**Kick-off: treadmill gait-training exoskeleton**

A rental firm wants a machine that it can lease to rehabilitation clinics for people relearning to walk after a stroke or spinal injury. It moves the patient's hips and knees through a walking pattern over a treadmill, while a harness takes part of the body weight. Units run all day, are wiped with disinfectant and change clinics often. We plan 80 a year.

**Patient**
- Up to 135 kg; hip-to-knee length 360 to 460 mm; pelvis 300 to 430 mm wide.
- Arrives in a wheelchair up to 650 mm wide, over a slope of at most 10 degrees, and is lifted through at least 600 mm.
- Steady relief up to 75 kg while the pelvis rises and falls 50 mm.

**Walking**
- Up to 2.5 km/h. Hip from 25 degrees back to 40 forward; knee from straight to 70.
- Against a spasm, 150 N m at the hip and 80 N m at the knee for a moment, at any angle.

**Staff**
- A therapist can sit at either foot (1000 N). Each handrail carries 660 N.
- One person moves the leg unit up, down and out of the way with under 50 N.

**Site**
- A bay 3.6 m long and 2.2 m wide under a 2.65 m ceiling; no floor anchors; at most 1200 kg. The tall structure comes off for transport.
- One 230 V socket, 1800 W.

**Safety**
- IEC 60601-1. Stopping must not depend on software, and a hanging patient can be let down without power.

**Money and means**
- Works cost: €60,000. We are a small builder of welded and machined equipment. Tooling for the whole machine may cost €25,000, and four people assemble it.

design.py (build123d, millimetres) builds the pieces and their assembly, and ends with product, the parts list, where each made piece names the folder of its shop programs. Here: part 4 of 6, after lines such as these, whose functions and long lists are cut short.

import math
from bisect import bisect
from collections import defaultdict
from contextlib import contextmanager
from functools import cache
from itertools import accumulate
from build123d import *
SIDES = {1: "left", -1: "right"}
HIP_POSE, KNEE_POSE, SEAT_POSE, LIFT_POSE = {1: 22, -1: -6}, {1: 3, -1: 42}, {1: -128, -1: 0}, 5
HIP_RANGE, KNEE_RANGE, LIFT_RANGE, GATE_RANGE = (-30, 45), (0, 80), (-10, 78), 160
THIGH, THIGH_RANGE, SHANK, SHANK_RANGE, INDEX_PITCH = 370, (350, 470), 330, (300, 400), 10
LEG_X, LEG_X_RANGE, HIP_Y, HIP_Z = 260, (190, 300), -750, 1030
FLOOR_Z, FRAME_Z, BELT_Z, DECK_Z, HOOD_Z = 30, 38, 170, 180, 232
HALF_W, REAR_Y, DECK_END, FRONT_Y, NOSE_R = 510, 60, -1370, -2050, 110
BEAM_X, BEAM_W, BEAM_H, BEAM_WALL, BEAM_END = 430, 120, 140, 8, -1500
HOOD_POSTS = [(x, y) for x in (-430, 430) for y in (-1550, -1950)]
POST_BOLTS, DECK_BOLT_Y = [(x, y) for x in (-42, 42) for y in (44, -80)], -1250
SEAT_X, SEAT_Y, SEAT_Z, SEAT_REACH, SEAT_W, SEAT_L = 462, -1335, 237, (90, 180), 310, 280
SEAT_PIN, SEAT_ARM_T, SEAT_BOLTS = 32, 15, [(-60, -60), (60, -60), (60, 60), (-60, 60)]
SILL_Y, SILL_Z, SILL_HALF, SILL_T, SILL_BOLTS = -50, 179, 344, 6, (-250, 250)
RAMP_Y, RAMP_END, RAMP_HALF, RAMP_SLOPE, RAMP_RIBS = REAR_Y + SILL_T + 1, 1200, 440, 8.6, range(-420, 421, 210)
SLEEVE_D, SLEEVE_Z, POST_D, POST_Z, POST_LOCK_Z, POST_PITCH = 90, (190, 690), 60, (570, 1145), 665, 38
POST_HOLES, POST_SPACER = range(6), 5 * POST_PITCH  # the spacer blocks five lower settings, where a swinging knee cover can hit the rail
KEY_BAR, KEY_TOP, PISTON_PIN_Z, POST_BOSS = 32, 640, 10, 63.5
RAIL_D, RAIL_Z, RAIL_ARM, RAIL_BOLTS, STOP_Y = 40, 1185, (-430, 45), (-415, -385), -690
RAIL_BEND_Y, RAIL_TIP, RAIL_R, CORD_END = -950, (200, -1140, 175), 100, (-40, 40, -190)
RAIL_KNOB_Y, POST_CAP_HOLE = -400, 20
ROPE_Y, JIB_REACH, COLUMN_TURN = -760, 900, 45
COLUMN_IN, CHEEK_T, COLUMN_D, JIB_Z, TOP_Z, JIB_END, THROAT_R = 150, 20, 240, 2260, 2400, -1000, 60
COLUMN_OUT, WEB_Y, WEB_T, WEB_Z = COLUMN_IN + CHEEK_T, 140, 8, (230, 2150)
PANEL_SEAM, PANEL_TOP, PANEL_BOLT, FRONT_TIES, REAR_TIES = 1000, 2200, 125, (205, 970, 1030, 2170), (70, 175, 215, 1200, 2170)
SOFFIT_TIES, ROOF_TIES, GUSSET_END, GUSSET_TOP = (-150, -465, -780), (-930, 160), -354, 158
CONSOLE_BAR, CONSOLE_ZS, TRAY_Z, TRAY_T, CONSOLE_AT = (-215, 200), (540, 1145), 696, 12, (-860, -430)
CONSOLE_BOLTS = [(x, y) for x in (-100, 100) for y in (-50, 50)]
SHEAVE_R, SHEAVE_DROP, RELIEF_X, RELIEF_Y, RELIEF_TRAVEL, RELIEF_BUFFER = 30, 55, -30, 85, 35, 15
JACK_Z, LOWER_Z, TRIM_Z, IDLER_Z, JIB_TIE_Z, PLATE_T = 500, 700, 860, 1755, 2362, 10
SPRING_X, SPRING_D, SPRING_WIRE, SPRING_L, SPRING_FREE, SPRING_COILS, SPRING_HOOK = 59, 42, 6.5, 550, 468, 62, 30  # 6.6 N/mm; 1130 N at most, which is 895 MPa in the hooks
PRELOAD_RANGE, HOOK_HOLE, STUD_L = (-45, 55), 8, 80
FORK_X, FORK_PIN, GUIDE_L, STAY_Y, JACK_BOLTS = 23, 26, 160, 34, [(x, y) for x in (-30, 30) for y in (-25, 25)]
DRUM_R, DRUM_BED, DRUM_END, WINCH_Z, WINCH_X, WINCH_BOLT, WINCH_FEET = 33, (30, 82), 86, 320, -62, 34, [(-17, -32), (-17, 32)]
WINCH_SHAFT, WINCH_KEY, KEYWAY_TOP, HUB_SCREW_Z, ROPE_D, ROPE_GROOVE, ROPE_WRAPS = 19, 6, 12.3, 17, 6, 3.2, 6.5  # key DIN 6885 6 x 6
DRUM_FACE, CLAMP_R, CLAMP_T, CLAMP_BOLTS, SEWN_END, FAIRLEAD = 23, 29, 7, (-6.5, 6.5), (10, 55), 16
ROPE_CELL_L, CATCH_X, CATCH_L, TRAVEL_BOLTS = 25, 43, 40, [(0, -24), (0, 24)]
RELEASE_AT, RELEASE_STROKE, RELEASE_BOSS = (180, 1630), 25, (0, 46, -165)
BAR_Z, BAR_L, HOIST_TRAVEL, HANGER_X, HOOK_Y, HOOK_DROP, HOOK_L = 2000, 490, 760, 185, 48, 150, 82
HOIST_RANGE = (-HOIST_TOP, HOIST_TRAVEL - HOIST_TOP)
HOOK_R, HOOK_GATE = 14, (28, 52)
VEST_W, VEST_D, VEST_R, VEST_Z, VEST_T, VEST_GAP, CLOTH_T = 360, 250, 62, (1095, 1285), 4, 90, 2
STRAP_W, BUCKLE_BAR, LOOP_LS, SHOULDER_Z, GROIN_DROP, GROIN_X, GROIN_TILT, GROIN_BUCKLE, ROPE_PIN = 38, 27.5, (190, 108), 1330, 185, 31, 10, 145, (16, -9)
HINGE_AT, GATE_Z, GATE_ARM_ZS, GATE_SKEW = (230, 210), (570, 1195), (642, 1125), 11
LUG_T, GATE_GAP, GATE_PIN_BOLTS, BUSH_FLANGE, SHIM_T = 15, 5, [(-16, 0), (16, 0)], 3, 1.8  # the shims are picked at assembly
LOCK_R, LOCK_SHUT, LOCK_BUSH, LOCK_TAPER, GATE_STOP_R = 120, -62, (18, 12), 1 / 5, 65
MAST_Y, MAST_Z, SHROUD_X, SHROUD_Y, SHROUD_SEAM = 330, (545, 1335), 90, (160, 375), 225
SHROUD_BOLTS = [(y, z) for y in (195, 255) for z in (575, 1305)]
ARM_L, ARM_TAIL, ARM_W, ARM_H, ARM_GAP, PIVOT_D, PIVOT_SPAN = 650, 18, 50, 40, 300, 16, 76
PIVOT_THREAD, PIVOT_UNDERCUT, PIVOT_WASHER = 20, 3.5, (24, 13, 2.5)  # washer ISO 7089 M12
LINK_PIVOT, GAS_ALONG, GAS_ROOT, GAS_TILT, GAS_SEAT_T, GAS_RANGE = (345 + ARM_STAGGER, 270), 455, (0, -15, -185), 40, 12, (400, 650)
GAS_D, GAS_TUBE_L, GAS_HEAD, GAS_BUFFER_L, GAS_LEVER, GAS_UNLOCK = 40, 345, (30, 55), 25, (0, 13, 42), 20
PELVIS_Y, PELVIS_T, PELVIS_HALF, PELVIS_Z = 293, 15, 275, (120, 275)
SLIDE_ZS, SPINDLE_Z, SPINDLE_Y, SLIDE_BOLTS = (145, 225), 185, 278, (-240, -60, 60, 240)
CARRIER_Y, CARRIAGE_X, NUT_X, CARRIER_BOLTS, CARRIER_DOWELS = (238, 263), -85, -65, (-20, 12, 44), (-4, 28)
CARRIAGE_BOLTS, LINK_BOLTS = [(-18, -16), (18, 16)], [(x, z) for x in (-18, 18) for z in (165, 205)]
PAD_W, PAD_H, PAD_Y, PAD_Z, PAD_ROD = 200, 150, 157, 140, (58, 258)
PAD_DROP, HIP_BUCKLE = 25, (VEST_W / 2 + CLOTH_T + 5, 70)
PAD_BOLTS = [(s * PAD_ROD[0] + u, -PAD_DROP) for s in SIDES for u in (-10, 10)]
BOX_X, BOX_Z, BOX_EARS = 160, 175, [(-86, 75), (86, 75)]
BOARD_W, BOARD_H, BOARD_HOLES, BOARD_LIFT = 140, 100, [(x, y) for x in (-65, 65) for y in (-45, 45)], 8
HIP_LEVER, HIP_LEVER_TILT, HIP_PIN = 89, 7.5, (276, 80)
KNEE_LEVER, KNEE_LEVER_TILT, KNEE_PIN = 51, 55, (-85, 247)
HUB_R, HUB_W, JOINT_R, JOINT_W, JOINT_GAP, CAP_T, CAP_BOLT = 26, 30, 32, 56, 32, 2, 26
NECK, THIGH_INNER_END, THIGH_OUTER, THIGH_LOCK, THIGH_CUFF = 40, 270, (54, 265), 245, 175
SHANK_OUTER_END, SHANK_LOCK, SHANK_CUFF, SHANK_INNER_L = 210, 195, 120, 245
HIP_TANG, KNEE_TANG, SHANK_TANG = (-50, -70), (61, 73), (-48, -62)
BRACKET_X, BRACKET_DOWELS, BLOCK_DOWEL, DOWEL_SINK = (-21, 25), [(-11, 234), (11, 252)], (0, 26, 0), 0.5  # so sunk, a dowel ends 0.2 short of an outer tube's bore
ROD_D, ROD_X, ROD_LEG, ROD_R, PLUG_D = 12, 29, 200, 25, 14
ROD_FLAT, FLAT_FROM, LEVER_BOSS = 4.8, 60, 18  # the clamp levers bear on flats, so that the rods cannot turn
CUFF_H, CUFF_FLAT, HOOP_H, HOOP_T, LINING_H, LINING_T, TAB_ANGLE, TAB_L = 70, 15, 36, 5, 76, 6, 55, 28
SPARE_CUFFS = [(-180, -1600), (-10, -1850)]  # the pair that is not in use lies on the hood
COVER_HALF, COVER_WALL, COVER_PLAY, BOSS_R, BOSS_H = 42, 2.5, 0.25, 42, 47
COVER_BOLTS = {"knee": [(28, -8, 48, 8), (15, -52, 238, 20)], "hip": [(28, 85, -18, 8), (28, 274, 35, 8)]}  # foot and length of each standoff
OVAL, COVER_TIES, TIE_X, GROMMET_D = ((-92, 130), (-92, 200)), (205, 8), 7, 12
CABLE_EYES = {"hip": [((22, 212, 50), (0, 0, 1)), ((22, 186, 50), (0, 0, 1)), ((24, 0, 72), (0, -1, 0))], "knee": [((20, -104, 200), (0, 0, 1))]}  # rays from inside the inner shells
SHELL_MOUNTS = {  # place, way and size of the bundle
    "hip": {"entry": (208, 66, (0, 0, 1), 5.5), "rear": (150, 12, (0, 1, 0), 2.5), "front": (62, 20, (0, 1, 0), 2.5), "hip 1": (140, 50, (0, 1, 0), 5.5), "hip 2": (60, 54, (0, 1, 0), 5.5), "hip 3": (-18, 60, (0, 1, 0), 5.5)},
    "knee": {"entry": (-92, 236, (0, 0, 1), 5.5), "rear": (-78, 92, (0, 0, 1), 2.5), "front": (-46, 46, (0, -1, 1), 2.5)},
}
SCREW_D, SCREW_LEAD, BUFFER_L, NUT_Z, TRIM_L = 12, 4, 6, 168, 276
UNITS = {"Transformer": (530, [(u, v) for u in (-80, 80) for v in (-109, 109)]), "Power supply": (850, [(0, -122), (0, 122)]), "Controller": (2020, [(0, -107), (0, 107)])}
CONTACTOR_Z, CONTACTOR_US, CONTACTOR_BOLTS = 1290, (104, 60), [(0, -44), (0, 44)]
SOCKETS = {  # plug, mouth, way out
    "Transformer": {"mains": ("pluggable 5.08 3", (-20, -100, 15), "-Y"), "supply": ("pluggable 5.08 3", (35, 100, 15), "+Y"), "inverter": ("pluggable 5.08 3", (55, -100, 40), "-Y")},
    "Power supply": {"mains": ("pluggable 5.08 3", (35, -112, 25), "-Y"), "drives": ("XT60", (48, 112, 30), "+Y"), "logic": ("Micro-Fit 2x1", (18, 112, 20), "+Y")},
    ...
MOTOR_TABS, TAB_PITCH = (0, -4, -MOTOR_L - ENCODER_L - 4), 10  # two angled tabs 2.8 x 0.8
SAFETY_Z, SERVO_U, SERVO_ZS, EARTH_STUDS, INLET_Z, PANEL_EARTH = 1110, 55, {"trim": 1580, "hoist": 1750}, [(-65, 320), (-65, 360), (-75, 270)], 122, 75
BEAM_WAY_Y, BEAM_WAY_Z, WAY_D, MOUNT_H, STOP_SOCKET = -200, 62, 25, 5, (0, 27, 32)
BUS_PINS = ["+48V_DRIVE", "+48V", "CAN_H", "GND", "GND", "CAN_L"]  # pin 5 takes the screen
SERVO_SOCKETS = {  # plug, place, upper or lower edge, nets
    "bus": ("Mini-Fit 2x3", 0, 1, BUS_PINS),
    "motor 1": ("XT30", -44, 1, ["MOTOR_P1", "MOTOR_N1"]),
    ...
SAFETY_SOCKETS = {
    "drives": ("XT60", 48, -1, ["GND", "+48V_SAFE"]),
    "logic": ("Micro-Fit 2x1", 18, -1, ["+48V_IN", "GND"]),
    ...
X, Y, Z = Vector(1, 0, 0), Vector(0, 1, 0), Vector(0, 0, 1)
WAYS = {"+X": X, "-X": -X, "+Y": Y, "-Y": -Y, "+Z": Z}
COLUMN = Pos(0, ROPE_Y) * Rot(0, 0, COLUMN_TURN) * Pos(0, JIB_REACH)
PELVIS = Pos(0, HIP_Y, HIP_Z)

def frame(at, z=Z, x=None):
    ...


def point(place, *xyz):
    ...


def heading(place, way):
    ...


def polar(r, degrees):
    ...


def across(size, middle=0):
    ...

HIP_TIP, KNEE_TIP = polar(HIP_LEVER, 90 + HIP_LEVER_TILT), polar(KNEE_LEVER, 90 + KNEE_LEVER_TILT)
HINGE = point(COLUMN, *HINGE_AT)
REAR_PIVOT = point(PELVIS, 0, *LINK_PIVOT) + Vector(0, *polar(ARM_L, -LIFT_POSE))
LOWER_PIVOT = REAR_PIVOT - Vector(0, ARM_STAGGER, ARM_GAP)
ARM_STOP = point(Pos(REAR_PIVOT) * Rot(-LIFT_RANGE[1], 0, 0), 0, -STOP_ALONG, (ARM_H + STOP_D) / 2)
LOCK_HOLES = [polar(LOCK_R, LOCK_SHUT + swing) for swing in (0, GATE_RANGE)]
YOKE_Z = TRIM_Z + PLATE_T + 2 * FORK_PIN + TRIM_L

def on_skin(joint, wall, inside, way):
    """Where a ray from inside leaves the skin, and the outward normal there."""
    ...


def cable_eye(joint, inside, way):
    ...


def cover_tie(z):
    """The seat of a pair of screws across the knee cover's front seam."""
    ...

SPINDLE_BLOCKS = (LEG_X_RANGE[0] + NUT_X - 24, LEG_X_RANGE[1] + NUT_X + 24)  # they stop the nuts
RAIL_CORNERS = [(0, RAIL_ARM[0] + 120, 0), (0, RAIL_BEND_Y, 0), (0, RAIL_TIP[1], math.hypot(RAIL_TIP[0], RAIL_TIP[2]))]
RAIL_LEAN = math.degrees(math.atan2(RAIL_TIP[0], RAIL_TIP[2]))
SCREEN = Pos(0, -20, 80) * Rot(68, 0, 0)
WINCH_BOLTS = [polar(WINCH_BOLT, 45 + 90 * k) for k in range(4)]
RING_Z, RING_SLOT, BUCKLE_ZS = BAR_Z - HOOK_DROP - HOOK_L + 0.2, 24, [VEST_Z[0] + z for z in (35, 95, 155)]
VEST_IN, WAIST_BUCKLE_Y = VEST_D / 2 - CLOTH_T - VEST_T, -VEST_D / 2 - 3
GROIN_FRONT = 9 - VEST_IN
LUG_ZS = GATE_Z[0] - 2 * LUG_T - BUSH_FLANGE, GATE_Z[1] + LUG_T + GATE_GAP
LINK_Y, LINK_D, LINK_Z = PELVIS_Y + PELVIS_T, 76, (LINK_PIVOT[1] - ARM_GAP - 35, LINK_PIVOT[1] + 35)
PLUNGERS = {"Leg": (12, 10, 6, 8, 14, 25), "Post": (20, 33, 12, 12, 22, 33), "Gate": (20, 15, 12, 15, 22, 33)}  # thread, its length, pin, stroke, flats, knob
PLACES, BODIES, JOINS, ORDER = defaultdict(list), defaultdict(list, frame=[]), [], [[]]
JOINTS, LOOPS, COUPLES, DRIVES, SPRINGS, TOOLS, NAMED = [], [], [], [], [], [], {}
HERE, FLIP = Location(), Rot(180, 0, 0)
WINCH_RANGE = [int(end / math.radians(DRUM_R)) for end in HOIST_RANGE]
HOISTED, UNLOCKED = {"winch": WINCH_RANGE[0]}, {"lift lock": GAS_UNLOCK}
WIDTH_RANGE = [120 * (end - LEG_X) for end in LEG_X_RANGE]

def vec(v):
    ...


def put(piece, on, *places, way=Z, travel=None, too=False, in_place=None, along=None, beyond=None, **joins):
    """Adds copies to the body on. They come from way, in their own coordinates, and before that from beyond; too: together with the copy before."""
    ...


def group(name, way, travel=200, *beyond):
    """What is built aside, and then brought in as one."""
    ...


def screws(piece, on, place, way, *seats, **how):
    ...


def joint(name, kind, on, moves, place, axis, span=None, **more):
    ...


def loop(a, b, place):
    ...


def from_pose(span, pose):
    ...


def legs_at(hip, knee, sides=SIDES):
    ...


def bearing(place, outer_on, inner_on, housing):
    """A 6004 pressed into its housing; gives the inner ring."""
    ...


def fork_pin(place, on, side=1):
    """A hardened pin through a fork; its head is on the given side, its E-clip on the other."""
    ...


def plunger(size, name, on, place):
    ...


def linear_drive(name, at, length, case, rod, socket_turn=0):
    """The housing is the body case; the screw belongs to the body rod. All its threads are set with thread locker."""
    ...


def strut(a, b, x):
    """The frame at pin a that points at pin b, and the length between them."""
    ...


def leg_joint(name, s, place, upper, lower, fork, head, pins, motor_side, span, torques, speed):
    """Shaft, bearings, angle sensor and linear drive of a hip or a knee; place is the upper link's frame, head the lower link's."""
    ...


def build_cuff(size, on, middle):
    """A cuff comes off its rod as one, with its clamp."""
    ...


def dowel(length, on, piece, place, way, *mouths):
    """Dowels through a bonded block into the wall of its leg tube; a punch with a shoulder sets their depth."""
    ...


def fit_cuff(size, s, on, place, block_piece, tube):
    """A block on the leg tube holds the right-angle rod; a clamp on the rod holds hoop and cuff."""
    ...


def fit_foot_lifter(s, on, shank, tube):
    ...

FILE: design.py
def fit_leg(s):
    side = SIDES[s]
    pelvis, top, thigh, shank, ankle = [f"{side} {link}" for link in ("pelvis", "upper thigh", "thigh", "shank", "lower shank")]
    hip = PELVIS * Pos(s * LEG_X, 0)
    swung = hip * Rot(-HIP_POSE[s], 0, 0)
    knee = swung * Pos(0, 0, -THIGH)
    flexed = knee * Rot(KNEE_POSE[s], 0, 0)
    beam = NAMED["hip beam", s] = put("Hip beam", pelvis, hip)
    head = put("Hip head", top, swung, way=-Y)
    leg_joint(side + " hip", s, hip, pelvis, top, beam, swung, (hip * Pos(0, *HIP_PIN), swung * Pos(0, *HIP_TIP)), -1, from_pose(HIP_RANGE, HIP_POSE[s]), (50, 280), 150)
    inner = put("Thigh inner tube", top, swung, way=-Z, glue=head)
    put("Dowel 6x24", top, *[swung * frame((-12, 0, z), X) for z in HIP_TANG], press=head)
    with group(side + " thigh", heading(knee, -Z)):
        fork = put("Knee fork", thigh, knee)
        tube = put("Thigh outer tube", thigh, knee, glue=fork)
        put("Dowel 6x30", thigh, *[knee * frame((-15, 0, z), X) for z in KNEE_TANG], press=fork)
        fit_cuff("Thigh", s, thigh, knee * Pos(0, 0, THIGH_CUFF), "Cuff block", tube)
        bracket = put(side.title() + " thigh bracket", thigh, knee, glue=tube)
        for length, way, x in zip((8, 12), (-X, X), BRACKET_X):
            dowel(length, thigh, bracket, knee, way, *[(x, *p) for p in BRACKET_DOWELS])
        head = put("Shank head", shank, flexed, way=heading(Rot(-KNEE_POSE[s], 0, 0), -Z))
        leg_joint(side + " knee", s, knee, thigh, shank, fork, flexed, (knee * Pos(0, *KNEE_PIN), flexed * Pos(0, *KNEE_TIP)), 1, from_pose(KNEE_RANGE, KNEE_POSE[s]), (29, 160), 260)
    put("Cap screw M6x12", thigh, knee * frame((0, 27, THIGH_LOCK), Y))
    pin = plunger("Leg", side + " thigh lock", thigh, knee * frame((s * 25, 0, THIGH_LOCK), X * s))
    joint(side + " thigh length", "slide", top, thigh, knee * Pos(0, 0, THIGH_CUFF), -Z, from_pose(THIGH_RANGE, THIGH), holds_by=[pin, inner], after=UNLOCKED | {side + " thigh lock": 8, "lift": 8})
    tube = put("Shank outer tube", shank, flexed, way=-Z, glue=head)
    put("Dowel 6x30", shank, *[flexed * frame((-15, 0, z), X) for z in SHANK_TANG], press=head)
    fit_foot_lifter(s, shank, flexed, tube)
    fit_cuff("Calf", s, shank, flexed * Pos(0, 0, -SHANK_CUFF), "Cuff block", tube)
    put("Lock collar", shank, flexed * Pos(0, 0, -SHANK_LOCK) * Rot(0, 90 - 90 * s, 0), way=-Z * s, glue=tube)
    inner = put("Shank inner tube", ankle, flexed * Pos(0, 0, -SHANK), way=-Z)
    put("Cap screw M6x12", shank, flexed * frame((0, 27, -SHANK_LOCK), Y))
    pin = plunger("Leg", side + " shank lock", shank, flexed * frame((s * 25, 0, -SHANK_LOCK), X * s))
    joint(side + " shank length", "slide", shank, ankle, flexed * Pos(0, 0, -150), -Z, from_pose(SHANK_RANGE, SHANK), holds_by=[pin, inner], after={side + " shank lock": 8})
    lowest = fit_cuff("Ankle", s, ankle, flexed * Pos(0, 0, -SHANK), "Ankle block", inner)
    TOOLS.append({"on": inner, "at": vec(lowest.position), "payload_kg": 8})  # shank and foot of a 135 kg patient


def grommet(name, s, ray):
    middle, out = [Vector(-s * v.X, v.Y, v.Z) for v in cable_eye(name, *ray)]
    return NAMED[f"{SIDES[s]} {name}"]["place"] * frame(middle, out)


def fit_inner_shell(name, s, on, place):
    """It carries the grommets and the tie mounts of the leg's wiring."""
    side = SIDES[s]
    with group(f"{side} {name} shell", -X * s, 60):
        shell = put(f"{side.title()} {name} inner shell", on, place)
        put("Grommet", on, *[grommet(name, s, ray) for ray in CABLE_EYES[name]], travel=12, snap=shell)
        if name == "hip":
            put("Hip pad", on, place * frame(-X * s * BOSS_H, -X * s), glue=shell)
        for hold, (y, z, along, d) in SHELL_MOUNTS[name].items():
            spot, out = [Vector(-s * v.X, v.Y, v.Z) for v in on_skin(name, COVER_WALL, (10, y, z), (1, 0, 0))]
            NAMED[side, name, hold] = mount(shell, place, spot - out * 0.08, -out, Vector(along) - out * out.dot(Vector(along)), d, on)


def fit_covers(s, half):
    side, end = SIDES[s], s if half == "outer" else -s
    for name, on in (("hip", side + " pelvis"), ("knee", side + " thigh")):
        place = NAMED[f"{side} {name}"]["place"]
        for x, y, z, length in COVER_BOLTS[name]:
            screws(f"Cover standoff M4x{length}", on, place, X * end, (end * x, y, z))
        if half == "inner":
            fit_inner_shell(name, s, on, place)
        else:
            put(f"{side.title()} {name} outer shell", on, place, way=X * s)
        screws("Button screw M4x8", on, place, X * end, *[(end * (x + length + COVER_WALL + COVER_PLAY), y, z) for x, y, z, length in COVER_BOLTS[name]])
    for z in COVER_TIES:
        if half == "inner":
            put("Cover tie", on, place * cover_tie(z) * Pos(0, 0, -COVER_WALL - 3.6), way=X * s)
        screws("Button screw M3x8", on, place * cover_tie(z), Z, (end * TIE_X, 0, COVER_PLAY))


def hip_buckle(s):
    """Where the pelvis strap's tongue enters its socket on the harness. It is undone before the hoist or the parallelogram is run alone."""
    return frame((s * HIP_BUCKLE[0], ROPE_Y + HIP_BUCKLE[1], BUCKLE_ZS[1]), X * s, Y)


def fit_pelvis():
    put("Pelvis plate", "pelvis", PELVIS, way=-Y, beyond=Z * 400)
    screws("Cap screw M8x20", "pelvis", PELVIS, Y, *[(x, LINK_Y + 8, z) for x, z in LINK_BOLTS], travel=100, beyond=(300, 0, 100))
    for z in SLIDE_ZS:
        put("Slide rail", "pelvis", PELVIS * Pos(0, PELVIS_Y, z), way=-Y)
        for s, side in SIDES.items():
            put("Slide carriage", side + " pelvis", PELVIS * Pos(s * (LEG_X + CARRIAGE_X), PELVIS_Y, z), too=True)
        screws("Cap screw M5x20", "pelvis", PELVIS, -Y, *[(x, PELVIS_Y - 9, z) for x in SLIDE_BOLTS])
    line = PELVIS * Pos(0, SPINDLE_Y, SPINDLE_Z)
    with group("width spindle", -Y):
        spindle = put("Width spindle", "width spindle", line * frame((0, 0, 0), X))
        nuts = {}
        for s, side in SIDES.items():
            put("Spindle block", "pelvis", line * Pos(s * SPINDLE_BLOCKS[0], 0), way=X * s)
            nuts[s] = put("Width nut", side + " pelvis", line * Pos(s * (LEG_X + NUT_X), 0), way=X * s)
            put("Spindle block", "pelvis", line * Pos(s * SPINDLE_BLOCKS[1], 0), way=X * s)
            end = line * frame(X * s * (SPINDLE_BLOCKS[1] + 8.1), X * s, Z)
            put("Shaft collar" if s > 0 else "Hand wheel", "width spindle", end)
            put("Set screw M6x6", "width spindle", end * frame((12, 0, 6 if s > 0 else 12), X))
    screws("Cap screw M4x35", "pelvis", line, -Y, *[(s * x, -9, v) for s in SIDES for x in SPINDLE_BLOCKS for v in (-11, 11)])
    # Each cuff size has its least width for walking: the legs pass each other from 285 with the large cuffs, from 240 with the next, and at any width with the two small ones.
    joint("hip width", "hinge", "pelvis", "width spindle", line, X, WIDTH_RANGE, after=HOISTED | legs_at(40, 20, [1]) | legs_at(-28, 30, [-1]))
    for s, side in SIDES.items():
        hip = PELVIS * Pos(s * LEG_X, 0)
        with group(side + " leg", -Y):
            fit_leg(s)
            screws("Dowel 10x30", side + " pelvis", hip, -X * s, *[(s * (15 - JOINT_W / 2), sum(CARRIER_Y) / 2, z) for z in CARRIER_DOWELS], press=NAMED["hip beam", s])
            fit_covers(s, "inner")
            NAMED["carrier", s] = put(side.title() + " hip carrier", side + " pelvis", hip, way=-X * s)
            screws("Cap screw M8x70", side + " pelvis", hip, X * s, *[(s * JOINT_W / 2, sum(CARRIER_Y) / 2, z) for z in CARRIER_BOLTS])
        screws("Cap screw M5x30", side + " pelvis", hip, -Y, *[(s * (CARRIAGE_X + u), CARRIER_Y[0], z + v) for z in SLIDE_ZS for u, v in CARRIAGE_BOLTS])
        screws("Cap screw M5x35", side + " pelvis", hip, -Y, *[(s * NUT_X, CARRIER_Y[0], SPINDLE_Z + v) for v in (-11, 11)])
        joint(side + " width", "slide", "pelvis", side + " pelvis", line * Pos(s * (LEG_X + NUT_X), 0), X * s, from_pose(LEG_X_RANGE, LEG_X))
        COUPLES.append({"follows": side + " width", "drive": "hip width", "ratio": 1 / 120, "between": [nuts[s], spindle], "unit": True})
    pad = PELVIS * frame((0, PAD_Y - 12, PAD_Z), -Y, X)
    for s in SIDES:
        put("Cuff rod", "pelvis", PELVIS * frame((s * PAD_ROD[0], PAD_Y, PAD_ROD[1]), X, Z), way=Y)
        put("Clamp lever", "pelvis", PELVIS * frame((s * PAD_ROD[0], PELVIS_Y + PELVIS_T / 2, PAD_ROD[1] + ROD_FLAT), Z, X * s))
    with group("back pad", -Z):
        base = put("Pad plate", "pelvis", pad)
        put("Cuff clamp", "pelvis", *[PELVIS * Pos(s * PAD_ROD[0], PAD_Y, PAD_Z - PAD_DROP) * Rot(0, 90, 0) for s in SIDES], way=Y)
        screws("Button screw M4x10", "pelvis", pad * Pos(0, 0, 3), Z, *PAD_BOLTS)
        put("Pad foam", "pelvis", pad, glue=base)
        put("Pad cover", "pelvis", pad, glue=base)
        put("Clamp lever", "pelvis", *[PELVIS * frame((s * PAD_ROD[0], PAD_Y + ROD_D / 2, PAD_Z - PAD_DROP), Y, -Z) for s in SIDES])
    strap = put("Pelvis strap", "pelvis", Pos(0, ROPE_Y, BUCKLE_ZS[1]), in_place="threaded", glue=base)
    for s in SIDES:
        put("Hip tongue", "pelvis", hip_buckle(s) * Pos(0.5, 0), along=strap, tie=strap)


def pivot(at, on, arm=None):
    if arm:
        put("Pivot shim", arm, *[frame(at + X * s * (ARM_W / 2 + BUSH_FLANGE), X * s, Y) for s in SIDES], way=-X if on == "gate" else X, travel=100)
    put("Pivot pin", on, frame(at + X * PIVOT_SPAN / 2, X))
    seat = frame(at - X * PIVOT_SPAN / 2, -X)
    put("Washer M12", on, seat)
    put("Locking nut M12", on, seat * Pos(0, 0, PIVOT_WASHER[2]))


def fit_gate():
    hinge, skewed = COLUMN * Pos(*HINGE_AT), Pos(HINGE) * Rot(0, 0, GATE_SKEW)
    latch = hinge * Pos(0, 0, GATE_Z[1]) * Rot(0, 0, LOCK_SHUT)
    upper, lower = [Pos(at) * Rot(-LIFT_POSE, 0, 0) for at in (REAR_PIVOT, LOWER_PIVOT)]
    feet = Pos(LOWER_PIVOT + GAS_ROOT) * Rot(90 - GAS_TILT, 0, 0) * Pos(0, 0, -FORK_PIN), lower * Pos(0, -GAS_ALONG, -ARM_H / 2 - GAS_SEAT_T) * FLIP
    shut, _ = put("Index bush", "frame", *[hinge * Pos(*at, LUG_ZS[1]) for at in LOCK_HOLES], way=-Z, press="Gate quadrant-1")
    with group("gate", heading(COLUMN, X)):
        mast = put("Gate mast", "gate", Pos(0, MAST_Y))
        plates = [put("Mast plate", "gate", Pos(s * (PIVOT_SPAN / 2 - 4), 0), way=X * s, weld=mast) for s in SIDES]
        put("Gas spring seat", "gate", feet[0], weld=plates)
        arms = put("Gate arm", "gate", *[skewed * Pos(0, 0, z) for z in GATE_ARM_ZS], way=-X, weld=plates[1])
        post = put("Gate post", "gate", skewed, way=-X, weld=arms)
        ends = put("Gate disc", "gate", hinge * Pos(0, 0, GATE_Z[0] - LUG_T), way=-Z, weld=post), put("Gate tongue", "gate", latch, weld=post)
        for s, cap in ((-1, MAST_Z[0] - 3), (1, MAST_Z[1])):
            put("Mast cap", "gate", Pos(0, 0, cap), way=Z * s, weld=mast)
        for s, z, end in zip((-1, 1), GATE_Z, ends):
            put("Pivot bush", "gate", hinge * frame(Z * (z + LUG_T * s), Z * s), press=end)
    put("Pivot shim", "gate", latch * Pos(0, 0, LUG_T + BUSH_FLANGE), way=Y, travel=160)
    for end in (hinge * Pos(0, 0, LUG_ZS[0]) * FLIP, hinge * Pos(0, 0, LUG_ZS[1] + LUG_T)):
        put("Gate pin", "frame", end)
        screws("Cap screw M5x12", "frame", end * Pos(0, 0, 5), Z, *GATE_PIN_BOLTS)
    put("Cap screw M12x20", "gate", latch * Pos(GATE_STOP_R, 0, LUG_T), travel=50)
    pin = plunger("Gate", "gate lock", "gate", latch * Pos(LOCK_R, 0) * FLIP)
    # Open, the gate stands behind the column with the orthosis beside the ramp. The drives park the raised legs swung back, so that they pass inside the left rail.
    parked = HOISTED | UNLOCKED | {"gate lock": PLUNGERS["Gate"][3], "lift": LIFT_RANGE[1] - LIFT_POSE} | legs_at(-20, 0)
    joint("gate", "hinge", "frame", "gate", hinge * Pos(0, 0, GATE_Z[0]), Z, (0, GATE_RANGE), after=parked, holds_by=[pin, shut])
    for on, place in (("upper arm", upper), ("lower arm", lower)):
        with group(on, heading(place, -Y)):
            arm = put("Lift arm", on, place)
            if place is lower:
                put("Gas spring seat", on, feet[1], weld=arm)
            eyes = [place * Pos(0, y) for y in (0, -ARM_L)]
            for eye, boss in zip(eyes, put("Pivot boss", on, *[eye * frame((0, 0, 0), X) for eye in eyes], weld=arm)):
                put("Pivot bush", on, *[eye * frame(X * s * ARM_W / 2, X * s) for s in SIDES], press=boss)
        pivot(place.position, "gate", on)
    root, tip = [foot * Pos(0, 0, FORK_PIN) for foot in feet]
    at, length = strut(root, tip, X)
    head = at * Pos(0, 0, length) * FLIP
    # Unlocked, the gas spring floats the orthosis at walking height, and leaves at most 35 N for the hand anywhere else. Locked, it holds every height.
    with group("gas spring", heading(at, Z) - Z * 0.4):  # it goes in locked at this length
        put("Gas spring tube", "gas tube", at)
        put("Gas spring rod", "gas rod", head, too=True)
        put("Gas spring buffer", "gas rod", head * Pos(0, 0, GAS_HEAD[1]), too=True)  # the arms' lower stop: a patient who hangs in the orthosis puts 4.6 kN on it
        put("Gas spring lever", "lift lock", head * Pos(GAS_LEVER), too=True)
        for on, foot in zip(("gate", "lower arm"), feet):
            put("Drive fork", on, foot, way=-Z)
            fork_pin(foot * Pos(0, 0, FORK_PIN), on)
    for on, foot in zip(("gate", "lower arm"), feet):
        screws("Cap screw M6x20", on, foot, Z, (-FORK_X, 0, 10), (FORK_X, 0, 10))
    put("Front link", "pelvis", PELVIS * Pos(0, LINK_Y), way=-Y)
    for on, place in (("upper arm", upper), ("lower arm", lower)):
        pivot(point(place, 0, -ARM_L, 0), "pelvis", on)
    put("Stop sleeve", "gate", frame(ARM_STOP - X * 29.5, X, Z), way=X)
    pivot(ARM_STOP, "gate")
    joint("lift", "hinge", "gate", "lower arm", lower, -X, from_pose(LIFT_RANGE, LIFT_POSE), holds_by=["Gas spring tube-1", "Gas spring rod-1"], after=HOISTED | UNLOCKED | {"hip width": WIDTH_RANGE[1]} | legs_at(-27, 80))
    joint("upper arm", "hinge", "gate", "upper arm", upper, -X)
    joint("front link", "hinge", "lower arm", "pelvis", lower * Pos(0, -ARM_L), X)
    joint("gas spring pivot", "hinge", "gate", "gas tube", root, X)
    joint("gas spring", "slide", "gas tube", "gas rod", at * Pos(0, 0, 200), Z, [round(end - length) for end in GAS_RANGE])
    joint("lift lock", "hinge", "gas rod", "lift lock", head * Pos(GAS_LEVER), X, (0, GAS_UNLOCK))
    loop("upper arm", "pelvis", upper * Pos(0, -ARM_L))
    loop("gas rod", "lower arm", tip)
    for s in SIDES:
        screws("Shroud standoff", "gate", Pos(s * PIVOT_SPAN / 2, 0), X * s, *[(0, y, z) for y, z in SHROUD_BOLTS])
        put("Front shroud", "gate", Pos(0, 0, sum(MAST_Z) / 2) * Rot(0, 90 - 90 * s, 0), way=-Y, beyond=(10 * s, -ARM_L, 0))
    put("Rear shroud", "gate", HERE, way=Y)
    for s in SIDES:
        screws("Button screw M5x10", "gate", Pos(s * SHROUD_X, 0), X * s, *[(0, y, z) for y, z in SHROUD_BOLTS])
    fit_pelvis()


def fit_sheave(name, on, place, *beyond):
    axle = place * Pos(0, 0, SHEAVE_DROP)
    with group(name, heading(place, Z), 30, *beyond):
        wheel = put("Sheave", name, axle * frame((0, 0, 0), X))
        put("Needle bearing", name, axle * frame((-6, 0, 0), X), press=wheel)
        put("Sheave fork" if on == "frame" else "Relief fork", on, place, way=-Z)
        fork_pin(axle, on)
    joint(name, "hinge", on, name, axle, X)
    if on == "frame":
        put("Cap screw M10x35", on, place * frame((0, 0, -20), -Z))


RELIEF = COLUMN * Pos(RELIEF_X, RELIEF_Y)
UPPER_Z = YOKE_Z + GUIDE_L
WINCH = COLUMN * frame((WINCH_X, RELIEF_Y - DRUM_R, WINCH_Z), -X, Y)
RELEASE = COLUMN * frame((-COLUMN_OUT, *RELEASE_AT), -X, Z)
TRAVEL_SENSOR = RELIEF * frame((0, -17, YOKE_Z + GUIDE_L / 2), -Y, X)


def fit_weight_support():
    front, jack, lower, upper = heading(COLUMN, -Y), *[RELIEF * Pos(0, 0, z) for z in (JACK_Z, LOWER_Z, UPPER_Z)]
    with group("winch", front):
        put("Winch bracket", "frame", COLUMN * Pos(0, 0, WINCH_Z))
        by = [put("Winch motor", "frame", WINCH, way=-Z), put("Winch shaft", "winch", WINCH, too=True)]
        screws("Cap screw M6x16", "frame", WINCH * Pos(0, 0, 6), Z, *WINCH_BOLTS)
        with group("drum", heading(WINCH, Z), 60):
            drum, clamp = put("Winch drum", "winch", WINCH), WINCH * Pos(0, -CLAMP_R, DRUM_FACE) * FLIP
            put("Rope clamp", "winch", clamp)
            screws("Button screw M4x12", "winch", clamp, Z, *[(0, v, CLAMP_T) for v in CLAMP_BOLTS])
        put("Set screw M6x6", "winch", WINCH * frame((KEYWAY_TOP + 5.7, 0, HUB_SCREW_Z), X))
        bearing(WINCH * Pos(0, 0, DRUM_END - 12), "winch", "frame", drum)
        put("Drum stub", "frame", WINCH)
    screws("Cap screw M8x25", "frame", COLUMN, Y, *[(x, WEB_Y + WEB_T, WINCH_Z + v) for x, v in WINCH_FEET])
    screws("Locking nut M8", "frame", COLUMN, -Y, *[(x, WEB_Y - 6, WINCH_Z + v) for x, v in WINCH_FEET], travel=12, beyond=heading(COLUMN, X) * 100)
    put("Cap screw M10x35", "frame", WINCH * Pos(0, 0, WINCH_X + COLUMN_OUT))
    put("Release nipple", "frame", RELEASE)
    put("Release handle", "release", RELEASE, too=True)
    joint("release", "slide", "frame", "release", RELEASE, Z, (0, RELEASE_STROKE))  # without power, a pull lifts the winch's brake, and the patient sinks at 60 mm/s
    joint("winch", "hinge", "frame", "winch", WINCH, -Z, WINCH_RANGE, holds_by=by)
    joint("hoist", "cord", "frame", "crossbar", Pos(0, ROPE_Y, JIB_Z + 4), -Z, HOIST_RANGE)
    COUPLES.append({"follows": "hoist", "drive": "winch", "ratio": math.radians(DRUM_R), "drum": drum})
    DRIVES.append({"joint": "winch", "by": by, "rated": 100, "peak": 150, "speed": 45, "brake": True})

    with group("preload unit", front):
        by = [put("Screw jack", "frame", jack), put("Jack spindle", "jack", jack, too=True)]
        with group("lower spring plate", Z, 300):
            put("Stay sleeve", "preload", lower * Pos(0, STAY_Y), way=-Z, travel=130, weld=put("Lower spring plate", "preload", lower))
        nut = put("Jack nut", "preload", lower * Pos(0, 0, PLATE_T), travel=180)
        screws("Cap screw M5x20", "preload", lower, Z, (-18.5, 0, 20), (18.5, 0, 20))
    screws("Cap screw M6x20", "frame", jack * Pos(0, 0, PLATE_T), Z, *JACK_BOLTS[::-1], beyond=front * 200)
    put("Stay rod", "frame", jack * Pos(0, STAY_Y), travel=TRIM_Z - JACK_Z + 20)
    put("Set screw M6x10", "frame", RELIEF * frame((16, STAY_Y, TRIM_Z + PLATE_T / 2), X), travel=40)
    joint("preload", "slide", "frame", "preload", lower, -Z, PRELOAD_RANGE)
    joint("jack", "hinge", "frame", "jack", jack, Z)
    COUPLES.append({"follows": "jack", "drive": "preload", "ratio": 90, "between": [by[1], nut], "unit": True})
    DRIVES.append({"joint": "preload", "by": by, "rated": 2000, "peak": 3000, "speed": 8, "brake": True})  # worm and lead screw lock themselves

    guide = RELIEF * Pos(0, 0, YOKE_Z + GUIDE_L / 2)
    feet = RELIEF * Pos(0, 0, TRIM_Z + PLATE_T), RELIEF * Pos(0, 0, YOKE_Z) * FLIP
    with group("relief unit", front):
        by = linear_drive("trim", feet[0] * Pos(0, 0, FORK_PIN) * Rot(0, 0, 180), TRIM_L, "frame", "relief")
        for on, foot in zip(("frame", "relief"), feet):
            put("Drive fork", on, foot, way=-Z)
            fork_pin(foot * Pos(0, 0, FORK_PIN), on)
        rods = put("Guide rod", "relief", *[RELIEF * Pos(s * FORK_X, 0, YOKE_Z) for s in SIDES])
        screws("Cap screw M6x20", "relief", feet[1], Z, (-FORK_X, 0, 10), (FORK_X, 0, 10), beyond=front * 100)
        for s, rod in zip(SIDES, rods):
            put("Relief buffer", "relief", RELIEF * Pos(s * FORK_X, 0, YOKE_Z), travel=GUIDE_L + 5, press=rod)
        housing = put("Guide block", "frame", guide)
        put("Linear bush", "frame", *[guide * Pos(s * FORK_X, 0, -28.5) for s in SIDES], glue=housing)
        put("Travel sensor", "frame", TRAVEL_SENSOR)
        screws("Button screw M4x10", "frame", TRAVEL_SENSOR * Pos(0, 0, 3), Z, *TRAVEL_BOLTS)
        for s, rod in zip(SIDES, rods):
            put("Relief buffer", "relief", upper * Pos(s * FORK_X, 0, -RELIEF_BUFFER), press=rod)
        put("Upper spring plate", "relief", upper)
        put("Button screw M4x8", "relief", upper * frame((0, -26, PLATE_T / 2), -Y))
        screws("Cap screw M6x20", "relief", upper, Z, (-FORK_X, 0, PLATE_T), (FORK_X, 0, PLATE_T))
        put("Rope sensor", "relief", upper * Pos(0, 0, PLATE_T))
    screws("Cap screw M6x20", "frame", feet[0], Z, (-FORK_X, 0, 10), (FORK_X, 0, 10), beyond=front * 200)
    screws("Cap screw M8x20", "frame", guide, Y, *[(0, WEB_Y + WEB_T - RELIEF_Y, v) for v in (-18, 18)])
    joint("relief", "slide", "frame", "relief", guide, Z, across(2 * RELIEF_TRAVEL))  # the crossbar follows it too, twice as far
    DRIVES.append({"joint": "relief", "by": by, "rated": 510, "peak": 2800, "speed": 230})
    for s in SIDES:
        foot = lower * Pos(s * SPRING_X, 0, PLATE_T)
        head = foot * Pos(0, 0, SPRING_L + 2 * SPRING_HOOK)
        with group(SIDES[s] + " relief spring", front):
            put("Spring plug", "preload", foot)
            spring = put("Relief spring", "preload", foot * Pos(0, 0, SPRING_HOOK), way=-X)
            put("Spring plug", "relief", head * FLIP, way=X)
        put("Cap screw M10x25", "preload", foot * frame(-Z * PLATE_T, -Z))
        put("Nut M10", "relief", head, upper * Pos(s * SPRING_X, 0) * FLIP, travel=5, beyond=front * 200)
        put("Spring stud", "relief", head * Pos(0, 0, STUD_L - 15), travel=STUD_L + 10, beyond=front * 200)
        put("Nut M10", "relief", upper * Pos(s * SPRING_X, 0, PLATE_T), travel=20)
        SPRINGS.append({"copy": spring, "from": ["preload", vec(point(foot, 0, 0, SPRING_HOOK))], "to": ["relief", vec(point(head, 0, 0, -SPRING_HOOK))]})
    fit_sheave("moving pulley", "relief", upper * Pos(0, 0, PLATE_T + ROPE_CELL_L) * Rot(0, 0, 90), front * 200)
    screws("Catch screw", "relief", upper, Z, *[(s * CATCH_X, 0, PLATE_T) for s in SIDES], beyond=front * 200)
    fit_sheave("fixed pulley", "frame", RELIEF * Pos(-2 * SHEAVE_R, 0, IDLER_Z) * Rot(0, 0, 90) * FLIP)
    fit_sheave("column pulley", "frame", COLUMN * Pos(0, RELIEF_Y - SHEAVE_R, JIB_TIE_Z) * FLIP, front * 120, Z * 200)
    fit_sheave("jib pulley", "frame", COLUMN * Pos(0, SHEAVE_R - JIB_REACH, JIB_TIE_Z) * FLIP, -Z * 120)


def cord(d, finish, *stretches):
    """Each stretch is a place and its points: body, spot and direction."""
    return {"d": d, "finish": finish, "through": [[on, vec(point(place, at)), vec(heading(place, along).normalized())] for place, way in stretches for on, at, along in way]}


def rope():
    """HMPE core in a polyester sheath, 6 mm, bought with one sewn eye of 15 kN: from the drum over the fixed pulley, round the moving one, and along the jib to the crossbar.
    It is reeved from the jib by its plain end, so that nothing thicker than the rope ever meets a guide or a groove."""
    r, fixed, moving, jib = SHEAVE_R, IDLER_Z - SHEAVE_DROP, UPPER_Z + PLATE_T + ROPE_CELL_L + SHEAVE_DROP, JIB_TIE_Z - SHEAVE_DROP
    reach, eye, low = -JIB_REACH - RELIEF_Y, (ROPE_PIN[0] + ROPE_D) / 2, ROPE_PIN[1]
    way = [("frame", (-3 * r, 0, fixed), Z), ("frame", (-2 * r, 0, fixed + r), X), ("frame", (-r, 0, fixed), -Z),
           ("relief", (-r, 0, moving), -Z), ("relief", (0, 0, moving - r), X), ("relief", (r, 0, moving), Z),
           ("frame", (r, 0, jib), Z), ("frame", (r, -r, jib + r), -Y), ("frame", (r, reach + r, jib + r), -Y), ("frame", (r, reach, jib), -Z), ("frame", (r, reach, JIB_Z + 4), -Z)]
    throat, tail = SEWN_END
    sewn = [("crossbar", at, along) for at, along in (((0, 0, tail), -Z), ((-2, 0, throat), -Z), ((-eye, 0, low), -Z), ((0, 0, low - eye), X), ((eye, 0, low), Z), ((3, 0, throat), Z), ((4, 0, tail), Z))]
    return cord(ROPE_D, "white fabric", (WINCH, [("frame", (DRUM_R, 0, DRUM_BED[0] + ROPE_D * (ROPE_WRAPS + 0.5)), -Y)]), (RELIEF, way), (Pos(0, ROPE_Y, BAR_Z), sewn))


def rope_on_drum():
    """The rope's other end: its tail under the clamp, and its wraps, of which three and a half never leave the drum."""
    tail = [(CLAMP_R, angle, DRUM_FACE - ROPE_D / 2) for angle in (320, 270, 215)]
    wraps = [(DRUM_R, 180 - 90 * k, DRUM_BED[0] + ROPE_D * (0.5 + k / 4)) for k in range(1, round(4 * ROPE_WRAPS) + 1)]
    way = [("winch", (*polar(r, angle), z), polar(1, angle - 90)) for r, angle, z in tail + wraps]
    way.insert(len(tail), ("winch", (-DRUM_R - 1, 0, (DRUM_FACE + DRUM_BED[0]) / 2), (0, 1, 2)))
    return cord(ROPE_D, "white fabric", (WINCH, way))


def release_cable():
    """The Bowden cable runs down behind the web, and under it to the winch's brake."""
    y, z = RELEASE_AT
    way = [((4 - COLUMN_IN, y, z), X), ((-105, y + 20, z - 60), -Z), ((-140, 205, z - 300), -Z), ((-140, 205, 330), -Z), ((-80, WEB_Y, 205), (1, -1, 0)), ((40, 60, 200), X)]
    return cord(5, "black plastic", (COLUMN, [("frame", *spot) for spot in way]), (WINCH, [("frame", RELEASE_BOSS, -Y)]))


def travel_wire():
    return cord(0.8, "stainless steel", (TRAVEL_SENSOR, [("frame", (0, 18, 9.5), Y)]), (RELIEF, [("relief", (0, -26.5, UPPER_Z + 2), Z)]))


def fit_carabiner(line, hanger):
    """With the strap's ring on it, it is hooked into the hanger and turned upright; then its gate is shut. Gives the ring."""
    top = line * Pos(0, 0, BAR_Z - HOOK_DROP + 0.55)
    with group(f"carabiner {len(PLACES['Carabiner']) + 1}", heading(line, -X), sum(HOOK_GATE) / 2 - HOOK_R, -Z * 60):
        hook = put("Carabiner", "crossbar", top, linked=hanger)
        link = put("Strap ring", "crossbar", line * Pos(0, 0, RING_Z), along=hook, linked=hook)
    ORDER[-1][-1]["turn"] = {"at": vec(point(top, 0, 0, -HOOK_R)), "axis": vec(heading(line, -Y)), "angle": 90}
    put("Carabiner gate", "crossbar", top * Pos(HOOK_R, 0), way=X)
    return link


def fit_harness():
    bar, waist = Pos(0, ROPE_Y, BAR_Z), Pos(0, ROPE_Y)
    with group("harness", -Y):
        tube = put("Crossbar", "crossbar", bar)
        hangers = put("Hanger", "crossbar", *[bar * Pos(s * HANGER_X, 0) for s in SIDES], way=-Z, weld=tube)
        put("Cable bush", "crossbar", bar * Pos(0, 0, 27.5), press=tube, travel=12)
        put("Rope pin", "crossbar", bar * frame(Z * ROPE_PIN[1], -Y))
        put("Pin washer", "crossbar", bar * frame((0, 20, ROPE_PIN[1]), Y))
        put("Button screw M8x16", "crossbar", bar * frame((0, 22, ROPE_PIN[1]), Y))
        put("Crossbar plug", "crossbar", *[bar * frame(X * s * BAR_L / 2, X * s, Y) for s in SIDES], press=tube)
        risers = []
        for s, hanger in zip(SIDES, hangers):
            for y in across(2 * HOOK_Y):
                line = waist * Pos(s * HANGER_X, y) * Rot(0, 0, 90 - 90 * s)
                link = fit_carabiner(line, hanger)
                strap = put("Shoulder strap", "crossbar", line * Pos(0, 0, RING_Z), in_place="threaded", tie=link)
                seat = line * frame(Z * SHOULDER_Z, X, -Z)
                buckle = put("Buckle", "crossbar", seat, along=strap, tie=strap)
                risers.append(put("Buckle loop", "crossbar", seat, in_place="threaded", tie=buckle))
        bands = put("Waist strap", "crossbar", *[waist * Pos(0, 0, z) for z in BUCKLE_ZS], in_place="threaded", sew=risers)
        for z, strap in zip(BUCKLE_ZS, bands):
            put("Buckle", "crossbar", waist * frame((0, WAIST_BUCKLE_Y, z), -Y, X), along=strap, tie=strap)
        vest = put("Harness belt", "crossbar", waist * Pos(0, 0, sum(VEST_Z) / 2), way=-Z, travel=200, sew=bands)
        for s, riser in zip(SIDES, risers[::2]):
            groin = waist * Pos(s * GROIN_X, 0, VEST_Z[0] - GROIN_DROP) * Rot(0, GROIN_TILT * s, 0)
            strap, seat = put("Groin strap", "crossbar", groin, way=-Z, travel=200, sew=vest), groin * frame((0, GROIN_FRONT - 4, GROIN_BUCKLE), Y, Z)
            put("Groin pad", "crossbar", groin, way=X * s, sew=strap)
            buckle = put("Buckle", "crossbar", seat * FLIP, along=strap, tie=strap)
            put("Buckle loop", "crossbar", seat, in_place="threaded", tie=buckle, sew=vest)
            seat = hip_buckle(s) * Rot(0, 0, 180)
            strap = put("Hip loop", "crossbar", seat, sew=riser)
            put("Hip socket", "crossbar", seat, along=strap, tie=strap)
    TOOLS.append({"on": tube, "at": vec(bar.position), "payload_kg": 135})

def fit_handrail(s):
    side, post = SIDES[s] + " rail", Pos(s * BEAM_X, 0)
    with group(side + " post", Z):
        foot = put("Post foot", "frame", post * Pos(0, 0, DECK_Z))
        put("Key bar", "frame", post, weld=foot)
        sleeve = put("Post sleeve", "frame", post, weld=foot)
        put("Post ring", "frame", post * Pos(0, 0, DECK_Z + 8), travel=520, rests=foot)  # it goes on before the boss, and is masked for the coat
        put("Post boss", "frame", post * frame(Z * POST_LOCK_Z, Y), weld=sleeve)
    for bolt in POST_BOLTS:
        put("Sunk screw M8x20", "frame", post * Pos(*bolt, DECK_Z + 8))
    put("Post spacer", "frame", post * Pos(0, 0, DECK_Z + 8), travel=520, rests=foot)
    arm = post * Pos(0, 0, RAIL_Z)
    with group(side, Z):
        tube = put("Rail post", side, post)
        box = put("Rail arm", side, arm, weld=tube)
        put("Key plate", side, post * Pos(0, 0, POST_Z[0]), way=-Z, weld=tube)
        put("Post collar", "frame", post * Pos(0, 0, SLEEVE_Z[1]), way=-Z)
        put("Post piston", side, post * Pos(0, 0, POST_Z[0]), way=-Z)
        put("Dowel 6x14", side, *[post * frame((end * (POST_D / 2 - 4), 0, POST_Z[0] + PISTON_PIN_Z), X * end) for end in SIDES], press=tube)
    pin = plunger("Post", side + " lock", "frame", post * frame((0, POST_BOSS, POST_LOCK_Z), Y))
    put("Arm plug", side, arm * frame(Y * RAIL_ARM[1], Y, X), press=box)
    holder = put("Rail holder", side, arm * Pos(0, RAIL_ARM[0]), way=-Y)
    leaning = arm * Rot(0, -s * RAIL_LEAN, 0)
    with group(side + " tube", -Y):
        rail = put("Handrail", side, leaning, glue=holder)
        put("Rail plug", side, leaning * frame(RAIL_CORNERS[2], Vector(RAIL_CORNERS[2]) - Vector(RAIL_CORNERS[1])), press=rail)
        put("Stop station", side, arm * Pos(0, STOP_Y), way=Y, travel=420)
        put("Stop button", side, arm * Pos(0, STOP_Y), too=True)
        put("Set screw M6x8", side, arm * frame((0, STOP_Y, -RAIL_D / 2 - 8), -Z))
    if s < 0:
        put("Cord knob", side, arm * Pos(0, STOP_Y) * Pos(CORD_END), way=-Z)
    screws("Cap screw M8x25", side, arm, -Z, *[(0, y, -40) for y in RAIL_BOLTS])
    put("Rail knob", side, arm * frame((s * RAIL_D / 2, RAIL_KNOB_Y, 0), X * s))
    put("Set screw M8x12", side, arm * frame((-s * (RAIL_D / 2 + 12), RAIL_KNOB_Y, 0), -X * s))
    put("Post cap", side, arm * Pos(0, 0, 40), travel=12, press=box)
    joint(side, "slide", "frame", side, post * Pos(0, 0, POST_LOCK_Z), Z, (DECK_Z + 8 + POST_SPACER - POST_Z[0], SLEEVE_Z[1] - 90 - POST_Z[0]), holds_by=[pin, tube], after={side + " lock": 12})


def stop_cord():
    """The pull cord that hangs from the right stop station."""
    return cord(4, "#d01812 fabric", (Pos(-BEAM_X, STOP_Y, RAIL_Z), [("right rail", *spot) for spot in (((-27, 0, 30), -X), ((-48, 5, -10), -Z), (CORD_END, -Z))]))


def fit_seat(s):
    side, at = SIDES[s] + " seat", Pos(s * SEAT_X, SEAT_Y)
    swung = at * Rot(0, 0, SEAT_POSE[s])
    pad = swung * Pos(-s * SEAT_REACH[0], SEAT_REACH[1], SEAT_Z + SEAT_ARM_T)
    with group(side, Z):
        arm = put("Seat arm", side, swung * Pos(0, 0, SEAT_Z + SEAT_ARM_T / 2) * Rot(0, 90 + 90 * s, 0))
        pin = put("Seat pin", side, swung, way=-Z, weld=arm)
        put("Thrust washer", side, at * Pos(0, 0, DECK_Z), way=-Z, travel=150, glue=pin)
        board = put("Seat board", side, pad)
        screws("Tapping screw", side, pad * Pos(0, 0, -SEAT_ARM_T), -Z, *SEAT_BOLTS)
        put("Seat foam", side, pad, glue=board)
        put("Seat cover", side, pad, glue=board)
    joint(side, "hinge", "frame", side, at * Pos(0, 0, DECK_Z), Z, lifts_off=True, after=legs_at(0, 45))  # it swings over the belt when no foot is forward


def on_web(z):
    return COLUMN * frame((0, WEB_Y + WEB_T, z), Y, -X)


def fit_board(piece, on, place, **way_in):
    screws("Board standoff", on, place, Z, *BOARD_HOLES, **way_in)
    board = put(piece, on, place * Pos(0, 0, BOARD_LIFT), **way_in)
    screws("Button screw M3x6", on, place * Pos(0, 0, BOARD_LIFT + 1.6), Z, *BOARD_HOLES, **way_in)
    return board


def pelvis_box(s):
    return PELVIS * frame((s * BOX_X, LINK_Y, BOX_Z), Y, -X)


PANEL_STUD = COLUMN * frame((PANEL_EARTH, COLUMN_D - 3, INLET_Z), -Y, Z)


def fit_electrics():
    for piece, (z, bolts) in UNITS.items():
        put(piece, "frame", on_web(z))
        screws("Button screw M5x10", "frame", on_web(z) * Pos(0, 0, 3), Z, *bolts)
    for u in CONTACTOR_US:
        put("Contactor", "frame", on_web(CONTACTOR_Z) * Pos(u, 0))
        screws("Button screw M5x10", "frame", on_web(CONTACTOR_Z) * Pos(u, 0, 3), Z, *CONTACTOR_BOLTS)
    fit_board("Safety board", "frame", on_web(SAFETY_Z))
    for name, z in SERVO_ZS.items():
        NAMED["board", name] = fit_board("Servo board", "frame", on_web(z) * Pos(SERVO_U, 0) * Rot(0, 0, 90))
    NAMED["earth"] = screws("Earth screw", "frame", on_web(0) * Pos(0, 0, 1), Z, *EARTH_STUDS)
    with group("inlet panel", heading(COLUMN, Y), 60):
        sheet = put("Inlet panel", "frame", COLUMN * Pos(0, COLUMN_D - 5))
        put("Earth stud", "frame", PANEL_STUD, way=-Z, press=sheet)
        put("Locking nut M5", "frame", PANEL_STUD * Pos(0, 0, 3))
    panel_screws(Y, [(COLUMN_D - 3, z) for z in REAR_TIES[:2]])
    put("Mains inlet", "frame", COLUMN * frame((0, COLUMN_D - 3, INLET_Z), Y, X), snap=sheet)


def panel_screws(way, rows, piece="Button screw M5x10"):
    screws(piece, "frame", COLUMN, way, *[(s * PANEL_BOLT, y, z) for s in SIDES for y, z in rows])


def close_up():
    put("Jib soffit", "frame", COLUMN, way=Vector(0, -1, -1).normalized())
    panel_screws(-Z, [(y, JIB_Z + 4) for y in SOFFIT_TIES])
    put("Rope guide", "frame", Pos(0, ROPE_Y, JIB_Z + 4) * FLIP, press="Jib soffit-1")  # it has barbs behind the sheet
    put("Lower panel", "frame", COLUMN * Pos(0, 6), way=-Y)
    put("Upper panel", "frame", COLUMN * Pos(0, 6), way=-Y)
    panel_screws(-Y, [(6, z) for z in FRONT_TIES])
    put("Jib roof", "frame", COLUMN)
    panel_screws(Z, [(y, TOP_Z - 3) for y in ROOF_TIES])
    put("Rear cover", "frame", HERE, way=Y)
    screws("Button screw M8x16", "frame", HERE, Y, *[(x, REAR_Y + SILL_T, FRAME_Z + 15) for x in SILL_BOLTS])
    put("Sill mat", "frame", Pos(0, 0, SILL_Z), glue="Rear cover-1")
    for s, side in SIDES.items():
        put(side.title() + " side deck", "frame", HERE, travel=200, beyond=X * 1100)
        put("Button screw M5x10", "frame", Pos(s * BEAM_X, DECK_BOLT_Y, DECK_Z))


def fit_console():
    brackets = [COLUMN * Pos(*CONSOLE_BAR, z) for z in CONSOLE_ZS]
    put("Console bracket", "frame", *brackets, way=-X)
    put("Cap screw M8x30", "frame", *[at * frame((45 + CHEEK_T, 0, 25), X) for at in brackets])
    slider, tray = Pos(point(COLUMN, *CONSOLE_BAR, TRAY_Z - 50)) * Rot(0, 0, -90), Pos(*CONSOLE_AT, TRAY_Z)
    put("Console bracket", "frame", slider, way=X)
    put("Console bar", "frame", COLUMN * Pos(*CONSOLE_BAR))
    put("Set screw M6x10", "frame", *[at * frame((-25, 0, 25), -X) for at in (*brackets, slider)])
    put("Console tray", "frame", tray)
    screws("Cap screw M6x20", "frame", slider * Pos(0, 0, 50 + TRAY_T), Z, (32, -14), (32, 14))
    put("Console", "frame", tray * Pos(0, 0, TRAY_T))
    put("Console screen", "frame", tray * Pos(0, 0, TRAY_T) * SCREEN, too=True)
    screws("Cap screw M6x20", "frame", tray, -Z, *CONSOLE_BOLTS)


def finish_off():
    for s in SIDES:
        fit_covers(s, "outer")
        put("Pelvis box", "pelvis", pelvis_box(s), travel=300)
        screws("Button screw M4x10", "pelvis", pelvis_box(s), Z, *[(u, v, 3) for u, v in BOX_EARS])
    put("Rear door", "frame", COLUMN * Pos(0, COLUMN_D - 5), way=Y)
    panel_screws(Y, [(COLUMN_D - 3, z) for z in REAR_TIES[2:]], "Earth screw")
    put("Hood", "frame", HERE)
    screws("Button screw M6x12", "frame", Pos(0, 0, HOOD_Z), Z, *HOOD_POSTS)
    for k, at in enumerate(SPARE_CUFFS, 1):
        name, middle = f"spare cuff {k}", Pos(*at, HOOD_Z + LINING_H / 2) * Rot(0, 0, 180)
        with group(name, Z):
            build_cuff("Large", name, middle)
        joint(name, "slide", "frame", name, middle, Z, (0, 100), loose=True)
    for s in SIDES:
        fit_seat(s)
    slope = Pos(0, RAMP_Y, SILL_Z - 4) * Rot(-RAMP_SLOPE, 0, 0)
    with group("ramp", Z):
        plate = put("Ramp plate", "frame", slope)
        put("Ramp rib", "frame", *[Pos(x, 0) for x in RAMP_RIBS], way=-Z, weld=plate, rests="Rear cover-1")
        put("Ramp mat", "frame", slope, glue=plate)
    ORDER[-1][-1] = {"put": ["@ramp"], "path": [[0, 0, 12], [0, 100, 0]]}


# ---- Wiring ----
# Rails: 230 V 8 A from the inlet through the isolating transformer to the power supply and the inverter. The supply gives 48 V 4 A for logic, and 48 V 21 A (42 A for 5 s)
#   through two contactors in series to the safety board, which shares it out by four slow 10 A fuses. Each servo board makes its own 12 V, 5 V and 3.3 V.
# A servo motor takes 3.2 A, and 18 A for a second at its peak torque; the controller lets two of them peak at a time.
# Hip and knee motors, encoders, force and angle sensors: the leg's servo board, by the harnesses Trunk and Left or Right hip and knee. Each has its own plug.
# Winch with its brake, and the preload jack, each with encoder and potentiometer: hoist board. Their end switches lie in their own motor circuits.
# Trim motor, encoder, travel sensor and both relief force sensors: trim board. Both boards by Bus and Column drives.
# Treadmill motor and its spring brake: inverter, by Treadmill motor. The inverter's CAN and two-channel safe torque off, and both stop buttons: safety board, by Base.
# A stop button opens both contactor coils: A's in its plus lead, B's in its minus lead, so that a crushed cable blows the fuse that feeds both, and stops the machine.
# The contactors' first auxiliary contacts take away the inverter's enable, which sets the treadmill's brake. Their second ones lie in series with the winch's brake coil,
#   which therefore falls in at a stop whatever the winch generates and the software does.
# Braking energy: a chopper on the safety board, on the drives' side of the contactors, holds the rail under 55 V up to 580 W. Each servo board reads its rail, and has a suppressor diode.
# Console: controller, by Console, with power over Ethernet. The CAN bus is terminated in the controller and in the inverter.
# Earth: inlet, transformer and inlet panel each have their own screw on the web; the rear door hangs on toothed earth screws.

HARNESSES = []
COLOURS = ("red", "orange", "white", "black", "grey", "blue")
LEADS = {  # pins on a servo board's sockets, with their wires
    "motor": {1: "AWG18 flex red", 2: "AWG18 flex black"},
    "encoder": {1: "AWG26 flex orange", 2: "AWG26 flex blue", 3: "AWG26 flex yellow", 4: "AWG26 flex green"},
    "force": {5: "AWG26 flex red", 6: "AWG26 flex white"},
    "angle": {7: "AWG26 flex brown", 8: "AWG26 flex violet", 9: "AWG26 flex black"},
    "brake": {10: "AWG24 flex red", 11: "AWG24 flex blue"},
}


def harness(name, ends, holds, runs, **conductors):
    """It is laid after the last step so far."""
    HARNESSES.append({"name": name, "after": ORDER[-1][-1]["put"][-1], "ends": ends, "holds": holds, "runs": runs} | conductors)


def terminal(copy, by, place, at, out, **more):
    mouth = place * frame(at, out)
    return {"on": copy, "by": by, "at": vec(mouth.position), "out": vec(heading(mouth, Z)), "row": vec(heading(mouth, X))} | more


def place_of(copy):
    piece, _, number = copy.rpartition("-")
    return PLACES[piece][int(number) - 1]


def socket(copy, name):
    by, mouth, out = SOCKETS[copy.rpartition("-")[0]][name]
    return terminal(copy, by, place_of(copy), mouth, WAYS[out], row=vec(heading(place_of(copy), Y if "X" in out else X)))


def board_socket(board, headers, name):
    return {"board": board, "ref": f"J{list(headers).index(name) + 1}", "out": vec(heading(place_of(board), Y * headers[name][2])), "fitted_in_place": True, "keyed": "coloured marker"}


def servo_socket(board, name="bus"):
    return board_socket(NAMED["board", board], SERVO_SOCKETS, name)


def safety_socket(name):
    return board_socket("Safety board-1", SAFETY_SOCKETS, name)


def drive_sockets(name):
    motor = NAMED[name]["motor"]
    tabs = terminal(motor, "spade 2.8", place_of(motor), MOTOR_TABS, -Y, pitch=TAB_PITCH, row=vec(heading(place_of(motor), X)))
    return {"motor": tabs, "encoder": socket(motor, "encoder"), "force": socket(NAMED[name]["sensor"], "force")}


def tie(copy, place, at, along):
    return {"tie": copy, "at": vec(point(place, at)), "along": vec(heading(place, along).normalized())}


def mount(base, place, at, up, along, d, on="frame", **way_in):
    """Sticks a tie mount on base, for a bundle d across."""
    seat = place * frame(at, up, along)
    return tie(put("Tie mount", on, seat, glue=base, **way_in), seat, (0, 0, MOUNT_H + d / 2), X)


def web_mount(u, z, d, along=Y):
    return mount("Column web-1", on_web(z), (u, 0), Z, along, d)


def floor_mount(at, along, d, beyond=(200, 0, 200)):
    return mount("Floor plate-1", Pos(0, 0, FRAME_Z), at, Z, along, d, travel=12, beyond=beyond)


def bush(base, place, at, out, **way_in):
    put("Cable bush", "frame", place * frame(at, out), press=base, travel=12, **way_in)  # without the ribs that grip the hole


def covered(cover, *runs):
    return [{"via": run, "cover": cover} for run in runs]


def axis_wires(board, axis, unit, *leads):
    """From one axis of a servo board, whose ends' names begin with board, to the plug of a unit."""
    pins = [(f"{'motor' if lead == 'motor' else 'signals'} {axis}", *pair) for lead in leads for pair in LEADS[lead].items()]
    return [[SERVO_SOCKETS[plug][3][pin - 1], f"{board}{plug}.{pin}", f"{unit}.{k}", wire, 3.2 if "motor" in plug else 0.2] for k, (plug, pin, wire) in enumerate(pins, 1)]


def cable(kind, d, a, b, nets, colours, amps):
    return {"kind": kind, "d": d, "from": a, "to": b, "cores": [[net, str(k), str(k), colour, load] for k, (net, colour, load) in enumerate(zip(nets, colours, amps), 1)]}


def bus_cable(name):
    first, *others = SAFETY_SOCKETS[name][3]
    if name == "controller":
        return cable("6x0.5 screened cable, one pair twisted", 6.8, name, name + " in", [first, *others], COLOURS, (0.1, 1.5, 0.1, 1.5, 0, 0.1))
    cores = [colour + " 1.35 mm2" * (colour in ("red", "black")) for colour in COLOURS]
    return cable("6x0.34 screened robot cable, two power cores, one pair twisted", 7.4, name, name + " in", [f"{first}>{BUS_PINS[0]}", *others], cores, (6.4, 0.3, 0.1, 6.7, 0, 0.1))


def mains_cable(a, b):
    return cable("3x1 cable", 6.4, a, b, ("L_ISOLATED", "N_ISOLATED", "PE"), ("brown", "blue", "green-yellow"), (5.5, 5.5, 0))


def ties_on_web(holds, name, d, *spots):
    """A row of tie mounts on the back of the web; gives their stretch of a run."""
    holds |= {f"{name} {k}": web_mount(u, z, d) for k, (u, z) in enumerate(spots, 1)}
    return taut(holds, *[f"{name} {k + 1}" for k in range(len(spots))])


def taut(holds, first, *others):
    """Holds in a row, with just enough cable between them."""
    run = [first]
    for name in others:
        run += [round(1.01 * math.dist(holds[run[-1]]["at"], holds[name]["at"]), 1), name]
    return run
